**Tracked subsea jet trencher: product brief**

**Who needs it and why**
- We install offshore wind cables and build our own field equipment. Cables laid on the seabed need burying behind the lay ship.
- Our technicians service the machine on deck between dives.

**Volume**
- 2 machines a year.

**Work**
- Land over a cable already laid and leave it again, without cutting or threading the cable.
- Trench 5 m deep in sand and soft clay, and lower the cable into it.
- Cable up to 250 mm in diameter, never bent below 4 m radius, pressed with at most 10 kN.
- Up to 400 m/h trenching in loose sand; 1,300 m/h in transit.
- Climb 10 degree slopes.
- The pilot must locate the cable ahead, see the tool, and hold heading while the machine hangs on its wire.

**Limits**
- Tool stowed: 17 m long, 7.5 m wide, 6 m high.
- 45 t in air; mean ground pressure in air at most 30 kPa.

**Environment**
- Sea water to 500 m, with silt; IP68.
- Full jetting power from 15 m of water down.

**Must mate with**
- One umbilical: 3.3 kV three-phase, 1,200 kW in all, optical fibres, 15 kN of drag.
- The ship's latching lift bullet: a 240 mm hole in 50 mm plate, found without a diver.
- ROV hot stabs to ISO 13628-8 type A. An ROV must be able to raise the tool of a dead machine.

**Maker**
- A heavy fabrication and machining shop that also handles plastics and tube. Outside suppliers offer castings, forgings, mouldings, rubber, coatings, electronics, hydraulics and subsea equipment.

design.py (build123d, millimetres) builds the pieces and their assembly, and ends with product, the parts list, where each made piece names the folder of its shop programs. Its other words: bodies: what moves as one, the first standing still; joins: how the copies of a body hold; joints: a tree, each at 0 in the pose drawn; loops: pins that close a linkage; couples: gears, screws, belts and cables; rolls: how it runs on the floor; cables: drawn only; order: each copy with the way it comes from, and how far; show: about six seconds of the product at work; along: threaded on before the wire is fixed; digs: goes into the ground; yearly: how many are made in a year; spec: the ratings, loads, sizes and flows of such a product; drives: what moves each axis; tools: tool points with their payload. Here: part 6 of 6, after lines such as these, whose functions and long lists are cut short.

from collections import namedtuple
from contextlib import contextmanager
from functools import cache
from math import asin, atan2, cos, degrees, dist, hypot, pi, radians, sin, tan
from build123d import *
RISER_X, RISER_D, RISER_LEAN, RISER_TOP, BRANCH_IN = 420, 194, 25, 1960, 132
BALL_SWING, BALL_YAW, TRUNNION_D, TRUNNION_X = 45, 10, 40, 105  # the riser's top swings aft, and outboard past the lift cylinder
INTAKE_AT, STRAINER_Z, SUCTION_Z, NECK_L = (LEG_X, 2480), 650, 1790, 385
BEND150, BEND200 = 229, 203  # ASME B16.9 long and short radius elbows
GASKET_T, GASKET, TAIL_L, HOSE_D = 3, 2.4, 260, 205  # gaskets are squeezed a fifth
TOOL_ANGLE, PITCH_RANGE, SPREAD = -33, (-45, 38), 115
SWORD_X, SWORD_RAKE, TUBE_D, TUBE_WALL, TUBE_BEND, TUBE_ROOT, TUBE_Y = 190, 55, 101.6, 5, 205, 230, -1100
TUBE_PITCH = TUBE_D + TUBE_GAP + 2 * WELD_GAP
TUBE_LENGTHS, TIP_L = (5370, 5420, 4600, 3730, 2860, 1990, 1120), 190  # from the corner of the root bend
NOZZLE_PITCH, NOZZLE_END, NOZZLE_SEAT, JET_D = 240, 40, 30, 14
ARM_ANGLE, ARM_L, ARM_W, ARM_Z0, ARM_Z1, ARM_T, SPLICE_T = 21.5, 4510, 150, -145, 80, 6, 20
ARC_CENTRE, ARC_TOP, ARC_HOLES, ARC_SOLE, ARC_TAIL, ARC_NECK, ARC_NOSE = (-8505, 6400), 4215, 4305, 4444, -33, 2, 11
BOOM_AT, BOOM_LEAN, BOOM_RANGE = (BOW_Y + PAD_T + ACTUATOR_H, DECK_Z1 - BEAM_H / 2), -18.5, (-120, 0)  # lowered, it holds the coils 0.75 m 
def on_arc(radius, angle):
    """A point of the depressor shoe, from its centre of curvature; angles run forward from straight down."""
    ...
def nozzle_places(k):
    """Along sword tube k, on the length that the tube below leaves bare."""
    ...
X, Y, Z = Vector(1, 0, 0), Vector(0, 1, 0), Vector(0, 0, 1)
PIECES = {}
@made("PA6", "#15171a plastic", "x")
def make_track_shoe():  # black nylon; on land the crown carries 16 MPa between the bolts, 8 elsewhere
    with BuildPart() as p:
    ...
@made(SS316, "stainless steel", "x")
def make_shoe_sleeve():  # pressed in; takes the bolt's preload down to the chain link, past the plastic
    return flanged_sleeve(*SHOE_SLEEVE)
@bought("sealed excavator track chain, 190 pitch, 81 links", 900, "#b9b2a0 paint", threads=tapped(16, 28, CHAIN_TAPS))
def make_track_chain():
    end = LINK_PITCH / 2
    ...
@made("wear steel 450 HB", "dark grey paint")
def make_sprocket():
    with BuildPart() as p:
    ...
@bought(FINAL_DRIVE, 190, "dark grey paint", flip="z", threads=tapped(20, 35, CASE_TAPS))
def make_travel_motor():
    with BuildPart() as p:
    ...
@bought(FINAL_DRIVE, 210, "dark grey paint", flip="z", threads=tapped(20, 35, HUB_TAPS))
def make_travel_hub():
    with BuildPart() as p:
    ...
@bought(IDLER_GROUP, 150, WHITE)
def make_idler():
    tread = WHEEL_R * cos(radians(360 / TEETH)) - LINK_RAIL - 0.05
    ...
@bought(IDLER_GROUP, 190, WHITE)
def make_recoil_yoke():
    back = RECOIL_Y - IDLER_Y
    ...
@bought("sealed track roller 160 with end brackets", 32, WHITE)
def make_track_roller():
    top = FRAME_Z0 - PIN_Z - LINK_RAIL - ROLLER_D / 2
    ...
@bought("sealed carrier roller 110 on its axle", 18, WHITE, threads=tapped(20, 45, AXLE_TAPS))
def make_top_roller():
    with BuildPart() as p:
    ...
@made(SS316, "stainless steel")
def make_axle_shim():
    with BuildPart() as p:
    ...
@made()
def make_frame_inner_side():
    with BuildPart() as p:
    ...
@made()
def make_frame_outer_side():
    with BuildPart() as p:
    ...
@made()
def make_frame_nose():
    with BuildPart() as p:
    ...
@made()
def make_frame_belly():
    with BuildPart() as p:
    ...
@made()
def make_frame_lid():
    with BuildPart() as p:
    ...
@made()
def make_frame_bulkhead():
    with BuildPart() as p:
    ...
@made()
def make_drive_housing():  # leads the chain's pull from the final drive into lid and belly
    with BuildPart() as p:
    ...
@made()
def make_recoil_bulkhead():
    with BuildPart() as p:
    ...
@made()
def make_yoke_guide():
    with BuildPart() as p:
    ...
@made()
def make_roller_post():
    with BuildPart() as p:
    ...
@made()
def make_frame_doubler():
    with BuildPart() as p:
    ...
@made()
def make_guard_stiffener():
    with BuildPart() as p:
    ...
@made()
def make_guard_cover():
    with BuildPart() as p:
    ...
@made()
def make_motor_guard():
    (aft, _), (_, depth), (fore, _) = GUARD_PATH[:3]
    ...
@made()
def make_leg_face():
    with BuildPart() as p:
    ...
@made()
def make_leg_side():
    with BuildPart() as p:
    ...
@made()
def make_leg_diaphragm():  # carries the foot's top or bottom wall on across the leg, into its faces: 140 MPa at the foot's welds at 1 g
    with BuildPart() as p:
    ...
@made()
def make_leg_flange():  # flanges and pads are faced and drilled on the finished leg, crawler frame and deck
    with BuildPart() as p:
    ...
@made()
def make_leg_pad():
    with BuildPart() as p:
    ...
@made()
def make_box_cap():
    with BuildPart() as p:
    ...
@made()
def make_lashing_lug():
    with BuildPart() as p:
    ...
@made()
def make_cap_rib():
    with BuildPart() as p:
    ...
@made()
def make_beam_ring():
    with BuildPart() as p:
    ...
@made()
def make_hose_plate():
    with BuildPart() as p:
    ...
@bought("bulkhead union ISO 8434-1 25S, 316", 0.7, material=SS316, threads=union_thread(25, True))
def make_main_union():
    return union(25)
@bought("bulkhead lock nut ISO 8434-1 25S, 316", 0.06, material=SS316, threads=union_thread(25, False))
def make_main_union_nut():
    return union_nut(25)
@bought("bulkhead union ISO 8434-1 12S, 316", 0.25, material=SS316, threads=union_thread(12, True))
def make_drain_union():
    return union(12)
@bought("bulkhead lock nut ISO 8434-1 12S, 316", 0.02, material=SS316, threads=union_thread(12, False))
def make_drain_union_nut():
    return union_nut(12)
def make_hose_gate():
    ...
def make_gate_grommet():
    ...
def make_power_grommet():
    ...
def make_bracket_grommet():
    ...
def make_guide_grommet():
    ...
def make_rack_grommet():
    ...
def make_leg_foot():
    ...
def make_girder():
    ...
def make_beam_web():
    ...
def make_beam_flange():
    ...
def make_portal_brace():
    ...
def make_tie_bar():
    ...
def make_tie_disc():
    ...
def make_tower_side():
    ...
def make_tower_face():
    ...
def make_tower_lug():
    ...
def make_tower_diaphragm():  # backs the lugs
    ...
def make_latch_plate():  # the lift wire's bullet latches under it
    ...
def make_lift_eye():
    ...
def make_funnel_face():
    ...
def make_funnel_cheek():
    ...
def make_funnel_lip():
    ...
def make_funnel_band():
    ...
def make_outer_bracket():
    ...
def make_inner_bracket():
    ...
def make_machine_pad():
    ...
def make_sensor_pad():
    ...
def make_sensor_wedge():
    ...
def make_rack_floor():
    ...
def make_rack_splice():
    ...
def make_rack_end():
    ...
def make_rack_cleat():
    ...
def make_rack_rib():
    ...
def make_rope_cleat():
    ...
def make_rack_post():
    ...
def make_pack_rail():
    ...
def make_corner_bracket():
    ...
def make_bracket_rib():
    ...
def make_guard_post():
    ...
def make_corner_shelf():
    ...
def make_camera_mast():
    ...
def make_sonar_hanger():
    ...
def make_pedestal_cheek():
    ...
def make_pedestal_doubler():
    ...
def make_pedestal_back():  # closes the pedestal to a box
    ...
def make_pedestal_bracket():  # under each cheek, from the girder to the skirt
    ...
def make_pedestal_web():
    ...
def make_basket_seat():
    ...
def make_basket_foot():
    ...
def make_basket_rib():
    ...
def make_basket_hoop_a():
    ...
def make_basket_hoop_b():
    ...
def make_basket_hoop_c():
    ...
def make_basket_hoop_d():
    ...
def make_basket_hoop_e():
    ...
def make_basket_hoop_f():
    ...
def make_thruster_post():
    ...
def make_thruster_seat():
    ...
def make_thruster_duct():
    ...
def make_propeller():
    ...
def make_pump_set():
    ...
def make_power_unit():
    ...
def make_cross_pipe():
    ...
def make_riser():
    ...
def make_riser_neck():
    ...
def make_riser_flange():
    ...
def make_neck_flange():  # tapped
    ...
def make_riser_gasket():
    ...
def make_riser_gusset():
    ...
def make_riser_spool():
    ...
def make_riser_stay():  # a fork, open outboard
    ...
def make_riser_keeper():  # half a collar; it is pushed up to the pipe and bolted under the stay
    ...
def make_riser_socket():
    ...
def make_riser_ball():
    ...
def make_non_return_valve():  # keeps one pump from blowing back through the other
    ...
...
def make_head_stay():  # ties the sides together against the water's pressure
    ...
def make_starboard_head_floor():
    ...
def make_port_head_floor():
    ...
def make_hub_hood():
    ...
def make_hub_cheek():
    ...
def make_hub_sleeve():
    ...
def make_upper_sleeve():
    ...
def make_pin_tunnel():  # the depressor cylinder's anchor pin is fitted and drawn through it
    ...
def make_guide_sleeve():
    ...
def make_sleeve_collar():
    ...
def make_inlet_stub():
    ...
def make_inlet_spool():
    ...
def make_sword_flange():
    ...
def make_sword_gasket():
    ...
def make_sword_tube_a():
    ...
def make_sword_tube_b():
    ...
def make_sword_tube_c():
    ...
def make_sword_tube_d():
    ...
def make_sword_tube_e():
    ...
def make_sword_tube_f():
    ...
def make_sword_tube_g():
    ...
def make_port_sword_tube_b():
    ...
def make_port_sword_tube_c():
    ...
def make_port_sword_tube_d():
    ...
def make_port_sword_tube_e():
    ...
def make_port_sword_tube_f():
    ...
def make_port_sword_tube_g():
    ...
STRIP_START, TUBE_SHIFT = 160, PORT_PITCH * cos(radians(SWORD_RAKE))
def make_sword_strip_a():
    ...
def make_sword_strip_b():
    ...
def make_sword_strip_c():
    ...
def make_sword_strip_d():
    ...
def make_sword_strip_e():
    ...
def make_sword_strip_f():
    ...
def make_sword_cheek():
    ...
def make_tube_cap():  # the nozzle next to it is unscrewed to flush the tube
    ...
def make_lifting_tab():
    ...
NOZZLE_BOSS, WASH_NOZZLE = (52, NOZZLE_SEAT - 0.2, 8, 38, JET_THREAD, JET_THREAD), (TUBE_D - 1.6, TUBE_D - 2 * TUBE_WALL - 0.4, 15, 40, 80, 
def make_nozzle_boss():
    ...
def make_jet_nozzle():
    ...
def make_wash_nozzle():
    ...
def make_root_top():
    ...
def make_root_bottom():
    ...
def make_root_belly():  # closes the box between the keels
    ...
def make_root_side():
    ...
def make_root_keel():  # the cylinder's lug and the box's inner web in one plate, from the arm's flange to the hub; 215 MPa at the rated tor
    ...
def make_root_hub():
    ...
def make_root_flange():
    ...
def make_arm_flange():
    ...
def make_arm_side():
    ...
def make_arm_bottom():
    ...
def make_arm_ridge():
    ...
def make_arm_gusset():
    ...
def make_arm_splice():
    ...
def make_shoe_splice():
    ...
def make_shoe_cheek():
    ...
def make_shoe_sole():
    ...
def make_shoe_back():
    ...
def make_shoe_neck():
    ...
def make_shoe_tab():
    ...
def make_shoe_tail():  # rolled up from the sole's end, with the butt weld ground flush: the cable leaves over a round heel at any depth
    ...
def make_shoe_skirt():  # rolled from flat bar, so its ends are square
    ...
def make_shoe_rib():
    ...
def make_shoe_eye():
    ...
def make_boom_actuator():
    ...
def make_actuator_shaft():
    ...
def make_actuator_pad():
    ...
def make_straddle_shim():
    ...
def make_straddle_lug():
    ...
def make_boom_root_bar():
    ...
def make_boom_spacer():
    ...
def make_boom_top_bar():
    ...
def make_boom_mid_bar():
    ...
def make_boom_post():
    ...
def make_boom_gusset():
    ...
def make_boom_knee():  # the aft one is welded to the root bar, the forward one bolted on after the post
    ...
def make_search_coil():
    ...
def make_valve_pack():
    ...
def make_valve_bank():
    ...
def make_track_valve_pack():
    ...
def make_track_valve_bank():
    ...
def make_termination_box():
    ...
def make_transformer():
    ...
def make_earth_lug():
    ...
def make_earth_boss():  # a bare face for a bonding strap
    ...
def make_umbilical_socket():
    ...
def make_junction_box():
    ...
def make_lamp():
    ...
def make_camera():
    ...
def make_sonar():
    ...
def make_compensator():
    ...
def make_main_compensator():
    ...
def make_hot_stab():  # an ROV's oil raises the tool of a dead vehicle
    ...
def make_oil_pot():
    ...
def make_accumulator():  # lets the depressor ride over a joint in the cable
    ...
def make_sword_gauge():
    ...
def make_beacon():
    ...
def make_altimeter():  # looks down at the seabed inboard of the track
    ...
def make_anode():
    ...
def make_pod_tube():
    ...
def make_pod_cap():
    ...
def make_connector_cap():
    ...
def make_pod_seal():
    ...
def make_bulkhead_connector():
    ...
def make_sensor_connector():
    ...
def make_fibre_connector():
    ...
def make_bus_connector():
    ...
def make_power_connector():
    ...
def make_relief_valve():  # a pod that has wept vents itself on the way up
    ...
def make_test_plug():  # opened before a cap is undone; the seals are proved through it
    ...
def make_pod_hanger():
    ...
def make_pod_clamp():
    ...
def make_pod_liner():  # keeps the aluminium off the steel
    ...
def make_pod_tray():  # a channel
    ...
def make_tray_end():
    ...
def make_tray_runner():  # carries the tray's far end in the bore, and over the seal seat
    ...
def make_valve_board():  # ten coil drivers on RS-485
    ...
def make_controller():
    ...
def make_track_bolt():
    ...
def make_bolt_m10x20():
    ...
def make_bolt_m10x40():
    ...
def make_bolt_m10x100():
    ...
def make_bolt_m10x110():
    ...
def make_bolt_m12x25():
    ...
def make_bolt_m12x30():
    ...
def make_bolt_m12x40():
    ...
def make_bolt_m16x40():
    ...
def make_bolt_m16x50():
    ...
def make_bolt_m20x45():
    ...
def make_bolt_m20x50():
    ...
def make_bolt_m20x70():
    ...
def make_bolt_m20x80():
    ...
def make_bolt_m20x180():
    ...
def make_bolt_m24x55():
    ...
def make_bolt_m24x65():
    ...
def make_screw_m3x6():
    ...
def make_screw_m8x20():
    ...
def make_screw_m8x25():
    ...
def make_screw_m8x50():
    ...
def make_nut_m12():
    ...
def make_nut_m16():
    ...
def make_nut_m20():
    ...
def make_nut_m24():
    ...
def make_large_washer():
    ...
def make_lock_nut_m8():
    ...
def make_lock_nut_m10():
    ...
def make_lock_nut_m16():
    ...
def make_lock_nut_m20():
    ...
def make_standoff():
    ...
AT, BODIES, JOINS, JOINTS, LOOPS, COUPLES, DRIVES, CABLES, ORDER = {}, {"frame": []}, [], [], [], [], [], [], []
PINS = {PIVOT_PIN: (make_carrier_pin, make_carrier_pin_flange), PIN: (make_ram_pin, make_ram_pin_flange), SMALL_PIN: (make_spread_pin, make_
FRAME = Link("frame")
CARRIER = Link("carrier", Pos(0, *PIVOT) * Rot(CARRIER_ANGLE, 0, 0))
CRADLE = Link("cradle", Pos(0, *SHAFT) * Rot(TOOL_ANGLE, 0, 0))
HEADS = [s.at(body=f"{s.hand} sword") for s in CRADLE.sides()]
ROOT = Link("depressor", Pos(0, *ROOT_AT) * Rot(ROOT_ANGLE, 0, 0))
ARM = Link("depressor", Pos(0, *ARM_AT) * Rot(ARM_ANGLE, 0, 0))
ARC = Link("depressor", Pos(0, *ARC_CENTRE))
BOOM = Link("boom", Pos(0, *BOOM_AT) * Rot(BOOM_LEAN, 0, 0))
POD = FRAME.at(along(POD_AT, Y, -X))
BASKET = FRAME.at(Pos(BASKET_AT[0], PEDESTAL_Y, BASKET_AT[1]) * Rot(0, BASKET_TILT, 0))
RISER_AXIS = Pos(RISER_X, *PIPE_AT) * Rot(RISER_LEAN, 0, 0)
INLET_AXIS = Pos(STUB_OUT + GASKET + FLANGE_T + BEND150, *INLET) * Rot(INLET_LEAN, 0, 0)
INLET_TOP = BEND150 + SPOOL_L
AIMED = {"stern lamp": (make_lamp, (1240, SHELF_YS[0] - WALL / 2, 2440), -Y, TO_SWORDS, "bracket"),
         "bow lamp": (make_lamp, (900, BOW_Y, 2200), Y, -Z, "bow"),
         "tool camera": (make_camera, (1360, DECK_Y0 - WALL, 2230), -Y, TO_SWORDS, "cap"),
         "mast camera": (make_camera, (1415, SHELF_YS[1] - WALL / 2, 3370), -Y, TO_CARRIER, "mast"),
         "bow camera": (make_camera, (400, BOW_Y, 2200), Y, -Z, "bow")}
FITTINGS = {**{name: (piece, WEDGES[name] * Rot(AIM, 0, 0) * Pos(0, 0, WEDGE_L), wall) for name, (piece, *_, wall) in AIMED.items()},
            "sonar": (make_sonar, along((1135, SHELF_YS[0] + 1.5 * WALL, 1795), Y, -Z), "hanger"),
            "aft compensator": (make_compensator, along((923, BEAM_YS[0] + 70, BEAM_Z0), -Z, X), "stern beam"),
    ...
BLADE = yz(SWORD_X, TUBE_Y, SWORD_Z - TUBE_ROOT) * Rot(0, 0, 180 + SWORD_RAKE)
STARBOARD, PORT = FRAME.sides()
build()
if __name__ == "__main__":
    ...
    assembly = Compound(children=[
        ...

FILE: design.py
        *[place * make_hose_gate() for place in AT[make_hose_gate]],  # Hose gate
        *[place * make_gate_grommet() for place in AT[make_gate_grommet]],  # Gate grommet
        *[place * make_power_grommet() for place in AT[make_power_grommet]],  # Power grommet
        *[place * make_bracket_grommet() for place in AT[make_bracket_grommet]],  # Bracket grommet
        *[place * make_guide_grommet() for place in AT[make_guide_grommet]],  # Guide grommet
        *[place * make_rack_grommet() for place in AT[make_rack_grommet]],  # Rack grommet
        *[place * make_leg_foot() for place in AT[make_leg_foot]],  # Leg foot
        *[place * make_girder() for place in AT[make_girder]],  # Girder
        *[place * make_beam_web() for place in AT[make_beam_web]],  # Beam web
        *[place * make_beam_flange() for place in AT[make_beam_flange]],  # Beam flange
        *[place * make_portal_brace() for place in AT[make_portal_brace]],  # Portal brace
        *[place * make_tie_bar() for place in AT[make_tie_bar]],  # Tie bar
        *[place * make_tie_disc() for place in AT[make_tie_disc]],  # Tie disc
        *[place * make_tower_side() for place in AT[make_tower_side]],  # Tower side
        *[place * make_tower_face() for place in AT[make_tower_face]],  # Tower face
        *[place * make_tower_lug() for place in AT[make_tower_lug]],  # Tower lug
        *[place * make_tower_diaphragm() for place in AT[make_tower_diaphragm]],  # Tower diaphragm
        *[place * make_latch_plate() for place in AT[make_latch_plate]],  # Latch plate
        *[place * make_lift_eye() for place in AT[make_lift_eye]],  # Lift eye
        *[place * make_funnel_face() for place in AT[make_funnel_face]],  # Funnel face
        *[place * make_funnel_cheek() for place in AT[make_funnel_cheek]],  # Funnel cheek
        *[place * make_funnel_lip() for place in AT[make_funnel_lip]],  # Funnel lip
        *[place * make_funnel_band() for place in AT[make_funnel_band]],  # Funnel band
        *[place * make_outer_bracket() for place in AT[make_outer_bracket]],  # Outer bracket
        *[place * make_inner_bracket() for place in AT[make_inner_bracket]],  # Inner bracket
        *[place * make_machine_pad() for place in AT[make_machine_pad]],  # Machine pad
        *[place * make_sensor_pad() for place in AT[make_sensor_pad]],  # Sensor pad
        *[place * make_sensor_wedge() for place in AT[make_sensor_wedge]],  # Sensor wedge
        *[place * make_rack_floor() for place in AT[make_rack_floor]],  # Rack floor
        *[place * make_rack_splice() for place in AT[make_rack_splice]],  # Rack splice
        *[place * make_rack_end() for place in AT[make_rack_end]],  # Rack end
        *[place * make_rack_cleat() for place in AT[make_rack_cleat]],  # Rack cleat
        *[place * make_rack_rib() for place in AT[make_rack_rib]],  # Rack rib
        *[place * make_rope_cleat() for place in AT[make_rope_cleat]],  # Rope cleat
        *[place * make_rack_post() for place in AT[make_rack_post]],  # Rack post
        *[place * make_pack_rail() for place in AT[make_pack_rail]],  # Pack rail
        *[place * make_corner_bracket() for place in AT[make_corner_bracket]],  # Corner bracket
        *[place * make_bracket_rib() for place in AT[make_bracket_rib]],  # Bracket rib
        *[place * make_guard_post() for place in AT[make_guard_post]],  # Guard post
        *[place * make_corner_shelf() for place in AT[make_corner_shelf]],  # Corner shelf
        *[place * make_camera_mast() for place in AT[make_camera_mast]],  # Camera mast
        *[place * make_sonar_hanger() for place in AT[make_sonar_hanger]],  # Sonar hanger
        *[place * make_pedestal_cheek() for place in AT[make_pedestal_cheek]],  # Pedestal cheek
        *[place * make_pedestal_doubler() for place in AT[make_pedestal_doubler]],  # Pedestal doubler
        *[place * make_pedestal_back() for place in AT[make_pedestal_back]],  # Pedestal back
        *[place * make_pedestal_bracket() for place in AT[make_pedestal_bracket]],  # Pedestal bracket
        *[place * make_pedestal_web() for place in AT[make_pedestal_web]],  # Pedestal web
        *[place * make_basket_seat() for place in AT[make_basket_seat]],  # Basket seat
        *[place * make_basket_foot() for place in AT[make_basket_foot]],  # Basket foot
        *[place * make_basket_rib() for place in AT[make_basket_rib]],  # Basket rib
        *[place * make_basket_hoop_a() for place in AT[make_basket_hoop_a]],  # Basket hoop a
        *[place * make_basket_hoop_b() for place in AT[make_basket_hoop_b]],  # Basket hoop b
        *[place * make_basket_hoop_c() for place in AT[make_basket_hoop_c]],  # Basket hoop c
        *[place * make_basket_hoop_d() for place in AT[make_basket_hoop_d]],  # Basket hoop d
        *[place * make_basket_hoop_e() for place in AT[make_basket_hoop_e]],  # Basket hoop e
        *[place * make_basket_hoop_f() for place in AT[make_basket_hoop_f]],  # Basket hoop f
        *[place * make_thruster_post() for place in AT[make_thruster_post]],  # Thruster post
        *[place * make_thruster_seat() for place in AT[make_thruster_seat]],  # Thruster seat
        *[place * make_thruster_duct() for place in AT[make_thruster_duct]],  # Thruster duct
        *[place * make_propeller() for place in AT[make_propeller]],  # Propeller
        *[place * make_pump_set() for place in AT[make_pump_set]],  # Pump set
        *[place * make_power_unit() for place in AT[make_power_unit]],  # Power unit
        *[place * make_cross_pipe() for place in AT[make_cross_pipe]],  # Cross pipe
        *[place * make_riser() for place in AT[make_riser]],  # Riser
        *[place * make_riser_neck() for place in AT[make_riser_neck]],  # Riser neck
        *[place * make_riser_flange() for place in AT[make_riser_flange]],  # Riser flange
        *[place * make_neck_flange() for place in AT[make_neck_flange]],  # Neck flange
        *[place * make_riser_gasket() for place in AT[make_riser_gasket]],  # Riser gasket
        *[place * make_riser_gusset() for place in AT[make_riser_gusset]],  # Riser gusset
        *[place * make_riser_spool() for place in AT[make_riser_spool]],  # Riser spool
        *[place * make_riser_stay() for place in AT[make_riser_stay]],  # Riser stay
        *[place * make_riser_keeper() for place in AT[make_riser_keeper]],  # Riser keeper
        *[place * make_riser_socket() for place in AT[make_riser_socket]],  # Riser socket
        *[place * make_riser_ball() for place in AT[make_riser_ball]],  # Riser ball
        *[place * make_non_return_valve() for place in AT[make_non_return_valve]],  # Non return valve
        *[place * make_downpipe() for place in AT[make_downpipe]],  # Downpipe
        *[place * make_suction_neck() for place in AT[make_suction_neck]],  # Suction neck
        *[place * make_suction_flange() for place in AT[make_suction_flange]],  # Suction flange
        *[place * make_suction_gasket() for place in AT[make_suction_gasket]],  # Suction gasket
        *[place * make_suction_run() for place in AT[make_suction_run]],  # Suction run
        *[place * make_suction_pipe() for place in AT[make_suction_pipe]],  # Suction pipe
        *[place * make_pump_flange() for place in AT[make_pump_flange]],  # Pump flange
        *[place * make_pump_gasket() for place in AT[make_pump_gasket]],  # Pump gasket
        *[place * make_tapped_flange() for place in AT[make_tapped_flange]],  # Tapped flange
        *[place * make_elbow_flange() for place in AT[make_elbow_flange]],  # Elbow flange
        *[place * make_hose_gasket() for place in AT[make_hose_gasket]],  # Hose gasket
        *[place * make_inlet_elbow() for place in AT[make_inlet_elbow]],  # Inlet elbow
        *[place * make_pipe_elbow() for place in AT[make_pipe_elbow]],  # Pipe elbow
        *[place * make_pipe_cone() for place in AT[make_pipe_cone]],  # Pipe cone
        *[place * make_pipe_cap() for place in AT[make_pipe_cap]],  # Pipe cap
        *[place * make_cap_collar() for place in AT[make_cap_collar]],  # Cap collar
        *[place * make_inlet_collar() for place in AT[make_inlet_collar]],  # Inlet collar
        *[place * make_strainer() for place in AT[make_strainer]],  # Strainer
        *[place * make_main_strainer() for place in AT[make_main_strainer]],  # Main strainer
        *[place * make_hose_tail() for place in AT[make_hose_tail]],  # Hose tail
        *[place * make_pipe_strap() for place in AT[make_pipe_strap]],  # Pipe strap
        *[place * make_pipe_saddle() for place in AT[make_pipe_saddle]],  # Pipe saddle
        *[place * make_pipe_hanger() for place in AT[make_pipe_hanger]],  # Pipe hanger
        *[place * make_carrier_plate() for place in AT[make_carrier_plate]],  # Carrier plate
        *[place * make_yoke_plate() for place in AT[make_yoke_plate]],  # Yoke plate
        *[place * make_carrier_side() for place in AT[make_carrier_side]],  # Carrier side
        *[place * make_carrier_throat() for place in AT[make_carrier_throat]],  # Carrier throat
        *[place * make_carrier_crotch() for place in AT[make_carrier_crotch]],  # Carrier crotch
        *[place * make_carrier_rib() for place in AT[make_carrier_rib]],  # Carrier rib
        *[place * make_prong_cheek() for place in AT[make_prong_cheek]],  # Prong cheek
        *[place * make_fork_cheek() for place in AT[make_fork_cheek]],  # Fork cheek
        *[place * make_fork_boss() for place in AT[make_fork_boss]],  # Fork boss
        *[place * make_hose_guide() for place in AT[make_hose_guide]],  # Hose guide
        *[place * make_waist_guide() for place in AT[make_waist_guide]],  # Waist guide
        *[place * make_shaft_retainer() for place in AT[make_shaft_retainer]],  # Shaft retainer
        *[place * make_lift_lug() for place in AT[make_lift_lug]],  # Lift lug
        *[place * make_pitch_lug() for place in AT[make_pitch_lug]],  # Pitch lug
        *[place * make_pivot_boss() for place in AT[make_pivot_boss]],  # Pivot boss
        *[place * make_cradle_hub() for place in AT[make_cradle_hub]],  # Cradle hub
        *[place * make_guide_hub() for place in AT[make_guide_hub]],  # Guide hub
        *[place * make_pivot_bush() for place in AT[make_pivot_bush]],  # Pivot bush
        *[place * make_shaft_bush() for place in AT[make_shaft_bush]],  # Shaft bush
        *[place * make_thrust_washer() for place in AT[make_thrust_washer]],  # Thrust washer
        *[place * make_guide_bush() for place in AT[make_guide_bush]],  # Guide bush
        *[place * make_root_bush() for place in AT[make_root_bush]],  # Root bush
        *[place * make_carrier_pin() for place in AT[make_carrier_pin]],  # Carrier pin
        *[place * make_carrier_pin_flange() for place in AT[make_carrier_pin_flange]],  # Carrier pin flange
        *[place * make_ram_pin() for place in AT[make_ram_pin]],  # Ram pin
        *[place * make_pitch_pin() for place in AT[make_pitch_pin]],  # Pitch pin
        *[place * make_root_pin() for place in AT[make_root_pin]],  # Root pin
        *[place * make_ram_pin_flange() for place in AT[make_ram_pin_flange]],  # Ram pin flange
        *[place * make_spread_pin() for place in AT[make_spread_pin]],  # Spread pin
        *[place * make_spread_pin_flange() for place in AT[make_spread_pin_flange]],  # Spread pin flange
        *[place * make_load_pin() for place in AT[make_load_pin]],  # Load pin

        *[place * make_lift_barrel() for place in AT[make_lift_barrel]],  # Lift barrel
        *[place * make_lift_rod() for place in AT[make_lift_rod]],  # Lift rod
        *[place * make_pitch_barrel() for place in AT[make_pitch_barrel]],  # Pitch barrel
        *[place * make_pitch_rod() for place in AT[make_pitch_rod]],  # Pitch rod
        *[place * make_depressor_barrel() for place in AT[make_depressor_barrel]],  # Depressor barrel
        *[place * make_depressor_rod() for place in AT[make_depressor_rod]],  # Depressor rod
        *[place * make_spread_barrel() for place in AT[make_spread_barrel]],  # Spread barrel
        *[place * make_spread_rod() for place in AT[make_spread_rod]],  # Spread rod
        *[place * make_cross_shaft() for place in AT[make_cross_shaft]],  # Cross shaft
        *[place * make_guide_bar() for place in AT[make_guide_bar]],  # Guide bar
        *[place * make_cross_beam() for place in AT[make_cross_beam]],  # Cross beam
        *[place * make_cradle_plate() for place in AT[make_cradle_plate]],  # Cradle plate
        *[place * make_anchor_fairing() for place in AT[make_anchor_fairing]],  # Anchor fairing
        *[place * make_depressor_lug() for place in AT[make_depressor_lug]],  # Depressor lug
        *[place * make_beam_end() for place in AT[make_beam_end]],  # Beam end
        *[place * make_spread_lug() for place in AT[make_spread_lug]],  # Spread lug
        *[place * make_head_inner_side() for place in AT[make_head_inner_side]],  # Head inner side
        *[place * make_head_outer_side() for place in AT[make_head_outer_side]],  # Head outer side
        *[place * make_head_wrap() for place in AT[make_head_wrap]],  # Head wrap
        *[place * make_head_stay() for place in AT[make_head_stay]],  # Head stay
        *[place * make_starboard_head_floor() for place in AT[make_starboard_head_floor]],  # Starboard head floor
        *[place * make_port_head_floor() for place in AT[make_port_head_floor]],  # Port head floor
        *[place * make_hub_hood() for place in AT[make_hub_hood]],  # Hub hood
        *[place * make_hub_cheek() for place in AT[make_hub_cheek]],  # Hub cheek
        *[place * make_hub_sleeve() for place in AT[make_hub_sleeve]],  # Hub sleeve
        *[place * make_upper_sleeve() for place in AT[make_upper_sleeve]],  # Upper sleeve
        *[place * make_pin_tunnel() for place in AT[make_pin_tunnel]],  # Pin tunnel
        *[place * make_guide_sleeve() for place in AT[make_guide_sleeve]],  # Guide sleeve
        *[place * make_sleeve_collar() for place in AT[make_sleeve_collar]],  # Sleeve collar
        *[place * make_inlet_stub() for place in AT[make_inlet_stub]],  # Inlet stub
        *[place * make_inlet_spool() for place in AT[make_inlet_spool]],  # Inlet spool
        *[place * make_sword_flange() for place in AT[make_sword_flange]],  # Sword flange
        *[place * make_sword_gasket() for place in AT[make_sword_gasket]],  # Sword gasket
        *[place * make_sword_tube_a() for place in AT[make_sword_tube_a]],  # Sword tube a
        *[place * make_sword_tube_b() for place in AT[make_sword_tube_b]],  # Sword tube b
        *[place * make_sword_tube_c() for place in AT[make_sword_tube_c]],  # Sword tube c
        *[place * make_sword_tube_d() for place in AT[make_sword_tube_d]],  # Sword tube d
        *[place * make_sword_tube_e() for place in AT[make_sword_tube_e]],  # Sword tube e
        *[place * make_sword_tube_f() for place in AT[make_sword_tube_f]],  # Sword tube f
        *[place * make_sword_tube_g() for place in AT[make_sword_tube_g]],  # Sword tube g
        *[place * make_port_sword_tube_b() for place in AT[make_port_sword_tube_b]],  # Port sword tube b
        *[place * make_port_sword_tube_c() for place in AT[make_port_sword_tube_c]],  # Port sword tube c
        *[place * make_port_sword_tube_d() for place in AT[make_port_sword_tube_d]],  # Port sword tube d
        *[place * make_port_sword_tube_e() for place in AT[make_port_sword_tube_e]],  # Port sword tube e
        *[place * make_port_sword_tube_f() for place in AT[make_port_sword_tube_f]],  # Port sword tube f
        *[place * make_port_sword_tube_g() for place in AT[make_port_sword_tube_g]],  # Port sword tube g
        *[place * make_sword_strip_a() for place in AT[make_sword_strip_a]],  # Sword strip a
        *[place * make_sword_strip_b() for place in AT[make_sword_strip_b]],  # Sword strip b
        *[place * make_sword_strip_c() for place in AT[make_sword_strip_c]],  # Sword strip c
        *[place * make_sword_strip_d() for place in AT[make_sword_strip_d]],  # Sword strip d
        *[place * make_sword_strip_e() for place in AT[make_sword_strip_e]],  # Sword strip e
        *[place * make_sword_strip_f() for place in AT[make_sword_strip_f]],  # Sword strip f
        *[place * make_sword_cheek() for place in AT[make_sword_cheek]],  # Sword cheek
        *[place * make_tube_cap() for place in AT[make_tube_cap]],  # Tube cap
        *[place * make_lifting_tab() for place in AT[make_lifting_tab]],  # Lifting tab
        *[place * make_nozzle_boss() for place in AT[make_nozzle_boss]],  # Nozzle boss
        *[place * make_jet_nozzle() for place in AT[make_jet_nozzle]],  # Jet nozzle
        *[place * make_wash_nozzle() for place in AT[make_wash_nozzle]],  # Wash nozzle
        *[place * make_root_top() for place in AT[make_root_top]],  # Root top
        *[place * make_root_bottom() for place in AT[make_root_bottom]],  # Root bottom
        *[place * make_root_belly() for place in AT[make_root_belly]],  # Root belly
        *[place * make_root_side() for place in AT[make_root_side]],  # Root side
        *[place * make_root_keel() for place in AT[make_root_keel]],  # Root keel
        *[place * make_root_hub() for place in AT[make_root_hub]],  # Root hub
        *[place * make_root_flange() for place in AT[make_root_flange]],  # Root flange
        *[place * make_arm_flange() for place in AT[make_arm_flange]],  # Arm flange
        *[place * make_arm_side() for place in AT[make_arm_side]],  # Arm side
        *[place * make_arm_bottom() for place in AT[make_arm_bottom]],  # Arm bottom
        *[place * make_arm_ridge() for place in AT[make_arm_ridge]],  # Arm ridge
        *[place * make_arm_gusset() for place in AT[make_arm_gusset]],  # Arm gusset
        *[place * make_arm_splice() for place in AT[make_arm_splice]],  # Arm splice
        *[place * make_shoe_splice() for place in AT[make_shoe_splice]],  # Shoe splice
        *[place * make_shoe_cheek() for place in AT[make_shoe_cheek]],  # Shoe cheek
        *[place * make_shoe_sole() for place in AT[make_shoe_sole]],  # Shoe sole
        *[place * make_shoe_back() for place in AT[make_shoe_back]],  # Shoe back
        *[place * make_shoe_neck() for place in AT[make_shoe_neck]],  # Shoe neck
        *[place * make_shoe_tab() for place in AT[make_shoe_tab]],  # Shoe tab
        *[place * make_shoe_tail() for place in AT[make_shoe_tail]],  # Shoe tail
        *[place * make_shoe_skirt() for place in AT[make_shoe_skirt]],  # Shoe skirt
        *[place * make_shoe_rib() for place in AT[make_shoe_rib]],  # Shoe rib
        *[place * make_shoe_eye() for place in AT[make_shoe_eye]],  # Shoe eye
        *[place * make_boom_actuator() for place in AT[make_boom_actuator]],  # Boom actuator
        *[place * make_actuator_shaft() for place in AT[make_actuator_shaft]],  # Actuator shaft
        *[place * make_actuator_pad() for place in AT[make_actuator_pad]],  # Actuator pad
        *[place * make_straddle_shim() for place in AT[make_straddle_shim]],  # Straddle shim
        *[place * make_straddle_lug() for place in AT[make_straddle_lug]],  # Straddle lug
        *[place * make_boom_root_bar() for place in AT[make_boom_root_bar]],  # Boom root bar
        *[place * make_boom_spacer() for place in AT[make_boom_spacer]],  # Boom spacer
        *[place * make_boom_top_bar() for place in AT[make_boom_top_bar]],  # Boom top bar
        *[place * make_boom_mid_bar() for place in AT[make_boom_mid_bar]],  # Boom mid bar
        *[place * make_boom_post() for place in AT[make_boom_post]],  # Boom post
        *[place * make_boom_gusset() for place in AT[make_boom_gusset]],  # Boom gusset
        *[place * make_boom_knee() for place in AT[make_boom_knee]],  # Boom knee
        *[place * make_search_coil() for place in AT[make_search_coil]],  # Search coil
        *[place * make_valve_pack() for place in AT[make_valve_pack]],  # Valve pack
        *[place * make_valve_bank() for place in AT[make_valve_bank]],  # Valve bank
        *[place * make_track_valve_pack() for place in AT[make_track_valve_pack]],  # Track valve pack
        *[place * make_track_valve_bank() for place in AT[make_track_valve_bank]],  # Track valve bank
        *[place * make_termination_box() for place in AT[make_termination_box]],  # Termination box
        *[place * make_transformer() for place in AT[make_transformer]],  # Transformer
        *[place * make_earth_lug() for place in AT[make_earth_lug]],  # Earth lug
        *[place * make_earth_boss() for place in AT[make_earth_boss]],  # Earth boss
        *[place * make_umbilical_socket() for place in AT[make_umbilical_socket]],  # Umbilical socket
        *[place * make_junction_box() for place in AT[make_junction_box]],  # Junction box
        *[place * make_lamp() for place in AT[make_lamp]],  # Lamp
        *[place * make_camera() for place in AT[make_camera]],  # Camera
        *[place * make_sonar() for place in AT[make_sonar]],  # Sonar
        *[place * make_compensator() for place in AT[make_compensator]],  # Compensator
        *[place * make_main_compensator() for place in AT[make_main_compensator]],  # Main compensator
        *[place * make_hot_stab() for place in AT[make_hot_stab]],  # Hot stab
        *[place * make_oil_pot() for place in AT[make_oil_pot]],  # Oil pot
        *[place * make_accumulator() for place in AT[make_accumulator]],  # Accumulator
        *[place * make_sword_gauge() for place in AT[make_sword_gauge]],  # Sword gauge
        *[place * make_beacon() for place in AT[make_beacon]],  # Beacon
        *[place * make_altimeter() for place in AT[make_altimeter]],  # Altimeter
        *[place * make_anode() for place in AT[make_anode]],  # Anode
        *[place * make_pod_tube() for place in AT[make_pod_tube]],  # Pod tube
        *[place * make_pod_cap() for place in AT[make_pod_cap]],  # Pod cap
        *[place * make_connector_cap() for place in AT[make_connector_cap]],  # Connector cap
        *[place * make_pod_seal() for place in AT[make_pod_seal]],  # Pod seal
        *[place * make_bulkhead_connector() for place in AT[make_bulkhead_connector]],  # Bulkhead connector
        *[place * make_sensor_connector() for place in AT[make_sensor_connector]],  # Sensor connector
        *[place * make_fibre_connector() for place in AT[make_fibre_connector]],  # Fibre connector
        *[place * make_bus_connector() for place in AT[make_bus_connector]],  # Bus connector
        *[place * make_power_connector() for place in AT[make_power_connector]],  # Power connector
        *[place * make_relief_valve() for place in AT[make_relief_valve]],  # Relief valve
        *[place * make_test_plug() for place in AT[make_test_plug]],  # Test plug
        *[place * make_pod_hanger() for place in AT[make_pod_hanger]],  # Pod hanger
        *[place * make_pod_clamp() for place in AT[make_pod_clamp]],  # Pod clamp
        *[place * make_pod_liner() for place in AT[make_pod_liner]],  # Pod liner
        *[place * make_pod_tray() for place in AT[make_pod_tray]],  # Pod tray
        *[place * make_tray_end() for place in AT[make_tray_end]],  # Tray end
        *[place * make_tray_runner() for place in AT[make_tray_runner]],  # Tray runner
        *[place * make_valve_board() for place in AT[make_valve_board]],  # Valve board
        *[place * make_controller() for place in AT[make_controller]],  # Controller
        *[place * make_track_bolt() for place in AT[make_track_bolt]],  # Track bolt
        *[place * make_bolt_m10x20() for place in AT[make_bolt_m10x20]],  # Bolt m10x20
        *[place * make_bolt_m10x40() for place in AT[make_bolt_m10x40]],  # Bolt m10x40
        *[place * make_bolt_m10x100() for place in AT[make_bolt_m10x100]],  # Bolt m10x100
        *[place * make_bolt_m10x110() for place in AT[make_bolt_m10x110]],  # Bolt m10x110
        *[place * make_bolt_m12x25() for place in AT[make_bolt_m12x25]],  # Bolt m12x25
        *[place * make_bolt_m12x30() for place in AT[make_bolt_m12x30]],  # Bolt m12x30
        *[place * make_bolt_m12x40() for place in AT[make_bolt_m12x40]],  # Bolt m12x40
        *[place * make_bolt_m16x40() for place in AT[make_bolt_m16x40]],  # Bolt m16x40
        *[place * make_bolt_m16x50() for place in AT[make_bolt_m16x50]],  # Bolt m16x50
        *[place * make_bolt_m20x45() for place in AT[make_bolt_m20x45]],  # Bolt m20x45
        *[place * make_bolt_m20x50() for place in AT[make_bolt_m20x50]],  # Bolt m20x50
        *[place * make_bolt_m20x70() for place in AT[make_bolt_m20x70]],  # Bolt m20x70
        *[place * make_bolt_m20x80() for place in AT[make_bolt_m20x80]],  # Bolt m20x80
        *[place * make_bolt_m20x180() for place in AT[make_bolt_m20x180]],  # Bolt m20x180
        *[place * make_bolt_m24x55() for place in AT[make_bolt_m24x55]],  # Bolt m24x55
        *[place * make_bolt_m24x65() for place in AT[make_bolt_m24x65]],  # Bolt m24x65
        *[place * make_screw_m3x6() for place in AT[make_screw_m3x6]],  # Screw m3x6
        *[place * make_screw_m8x20() for place in AT[make_screw_m8x20]],  # Screw m8x20
        *[place * make_screw_m8x25() for place in AT[make_screw_m8x25]],  # Screw m8x25
        *[place * make_screw_m8x50() for place in AT[make_screw_m8x50]],  # Screw m8x50
        *[place * make_nut_m12() for place in AT[make_nut_m12]],  # Nut m12
        *[place * make_nut_m16() for place in AT[make_nut_m16]],  # Nut m16
        *[place * make_nut_m20() for place in AT[make_nut_m20]],  # Nut m20
        *[place * make_nut_m24() for place in AT[make_nut_m24]],  # Nut m24
        *[place * make_large_washer() for place in AT[make_large_washer]],  # Large washer
        *[place * make_lock_nut_m8() for place in AT[make_lock_nut_m8]],  # Lock nut m8
        *[place * make_lock_nut_m10() for place in AT[make_lock_nut_m10]],  # Lock nut m10
        *[place * make_lock_nut_m16() for place in AT[make_lock_nut_m16]],  # Lock nut m16
        *[place * make_lock_nut_m20() for place in AT[make_lock_nut_m20]],  # Lock nut m20
        *[place * make_standoff() for place in AT[make_standoff]],  # Standoff
    ])

IN_THE_SEABED = ("Sword tube", "Port sword tube", "Sword strip", "Sword cheek", "Tube cap", "Nozzle boss", "Jet nozzle", "Wash nozzle", "Lifting tab", "Arm side", "Arm bottom", "Arm ridge", "Arm splice", "Shoe ", "Bolt m16x40")
STOWED = {"detector": 0, "lift": 0, "pitch": 0, "depressor": 0, "starboard spacing": 0, "port spacing": 0, "starboard riser": 0, "port riser": 0}
JET_BAR, JET_THRUST, CABLE_FORCE = 12, 15500, 10000  # pipes and hoses take 4 bar; 2200 m3/h leave 52 nozzles and 96 side jets at 38 m/s, with 12 kN of the 15.5 that a sword is rated for

UMBILICAL_PULL = 15000  # the drag of a 3 knot current on the umbilical
BASKET_LOAD = 11600  # what the umbilical then bears on the basket; its rods begin to yield at 16 kN of drag and give way at 33
SWORD_TIPS = [head.at(BLADE).point(TUBE_LENGTHS[1] - TUBE_SHIFT, TUBE_PITCH, 0) for head in HEADS]

product = {
    "name": "Tracked subsea jet trencher",
    "yearly": 2,
    "pieces": PIECES,
    "bodies": BODIES,
    "joins": JOINS,
    "joints": JOINTS,
    "loops": LOOPS,
    "couples": COUPLES,
    "drives": DRIVES,
    "rolls": {"along": [0, 1, 0], "wheels": [["starboard track", "Sprocket-1"], ["port track", "Sprocket-2"]]},
    "tools": [{"on": "Sword tube b-1", "at": SWORD_TIPS[0], "payload_kg": 0}, {"on": "Port sword tube b-1", "at": SWORD_TIPS[1], "payload_kg": 0},
              {"on": "Shoe sole-1", "at": ARC.point(0, *on_arc(ARC_SOLE + ARM_T, ARC_TAIL)), "payload_kg": 0}],
    # One umbilical plugs into the socket under the basket; its tail runs to the termination box. Breakers, drives and console are on the ship.
    # 3.3 kV, three-phase, a breaker each: two jet pumps, 500 kW, 110 A each; power unit, 200 kW, 45 A; transformer, 0.4 A. Cables 3 x 35 mm2 and earth, screened.
    # 24 V, 60 A, from the transformer to the pod (2 x 16 mm2): controller 1.7 A; two valve boards, 8 A each at most, fused at 10; two sensor trunks, 11 A each.
    # 210 bar, 480 l/min, from the power unit through the three valve packs of each side. Each valve has two coils of 0.8 A, on the coil loom of its side.
    #   starboard board: starboard track, lift (both cylinders), pitch, starboard spacing, bow thruster
    #   port board: port track, depressor, port spacing, detector boom, stern thruster
    #   The other stations are spare. The track tensioners hang on reducing valves.
    #   The travel valve's oil also lifts that track's spring brake; cylinders and boom actuator are locked by load-holding valves.
    # Controller inputs: stroke, angle and track speed sensors and the load pin are CAN nodes; their leads meet in the valve packs, and each side's
    #   feedback loom (24 V 1 A and one bus) runs from there through its own connector to the controller;
    #   cameras, lamps, sonars, beacons, altimeters with depth sensors, search coils, oil levels and jet pressure, by the junction boxes and the sensor trunks; the ship, by the fibre cable.
    # The stop button on the ship opens all breakers. Without power or signal the valves centre and the brakes close.
    #   An ROV can then raise the tool through the two hot stabs.
    # Interlocks: the spacing is set only with the swords out of the soil; lift and pitch together stay under 78 degrees, the reach of the jet hoses;
    #   the lift stops where the anchor's fairing is 400 over the track soles (at 5 m of trench it is 435), so a 250 cable passes free under it.
    "cables": CABLES,
    "order": ORDER,
    "digs": [name for body in ("starboard sword", "port sword", "depressor") for name in BODIES.get(body, []) if name.startswith(IN_THE_SEABED)],
    "show": [
        {"move": {"detector": BOOM_RANGE[0], "starboard spacing": SPREAD, "port spacing": SPREAD, "bow thruster": 720, "stern thruster": 720}, "seconds": 1},
        {"move": {"lift": 65, "pitch": -18.5, "depressor": -35, "starboard riser": BALL_SWING, "port riser": BALL_SWING}, "seconds": 1.6},
        {"move": {"depressor": -8}, "seconds": 0.8},
        {"move": {"roll": 1900}, "seconds": 1.6, "steady": True},
        {"move": STOWED, "seconds": 1.4}],
    "spec": {"grams": 38000000,
             "volts": 3300, "watts": 1200000, "ip": 68,
             "flows": [{"of": "sea water", "bar": JET_BAR, "bore": 140, "in": FRAME.point(INTAKE_AT[0], INTAKE_AT[1] - 2 * BEND200, STRAINER_Z),  # strainer to hose, then hose to the last nozzle
                        "out": FRAME.at(RISER_AXIS).point(0, 0, RISER_TOP + TAIL_L)},
                       {"of": "sea water", "bar": JET_BAR, "bore": JET_D - 1, "in": HEADS[0].at(INLET_AXIS).point(0, 0, INLET_TOP + TAIL_L),
                        "out": HEADS[0].at(BLADE).point(nozzle_places(1)[0] - TUBE_SHIFT, TUBE_PITCH + TUBE_D / 2 + NOZZLE_BOSS[3], 0)}],
             "loads": [{"on": "Shoe sole-1", "newtons": CABLE_FORCE, "way": [0, 0, 1]},
                       {"on": "Umbilical socket-1", "newtons": UMBILICAL_PULL, "way": [1, 0, 0]},
                       {"on": "Basket hoop c-1", "newtons": BASKET_LOAD, "way": [0.4, 0, -0.9]},
                       *({"on": name, "newtons": JET_THRUST, "way": HEADS[0].at(BLADE).way(-Y)} for name in ("Sword tube d-1", "Port sword tube d-1")),
                       *({"in": name, "bar": JET_BAR} for name in ("Cross pipe-1", "Riser-1", "Sword tube b-1"))]},
}
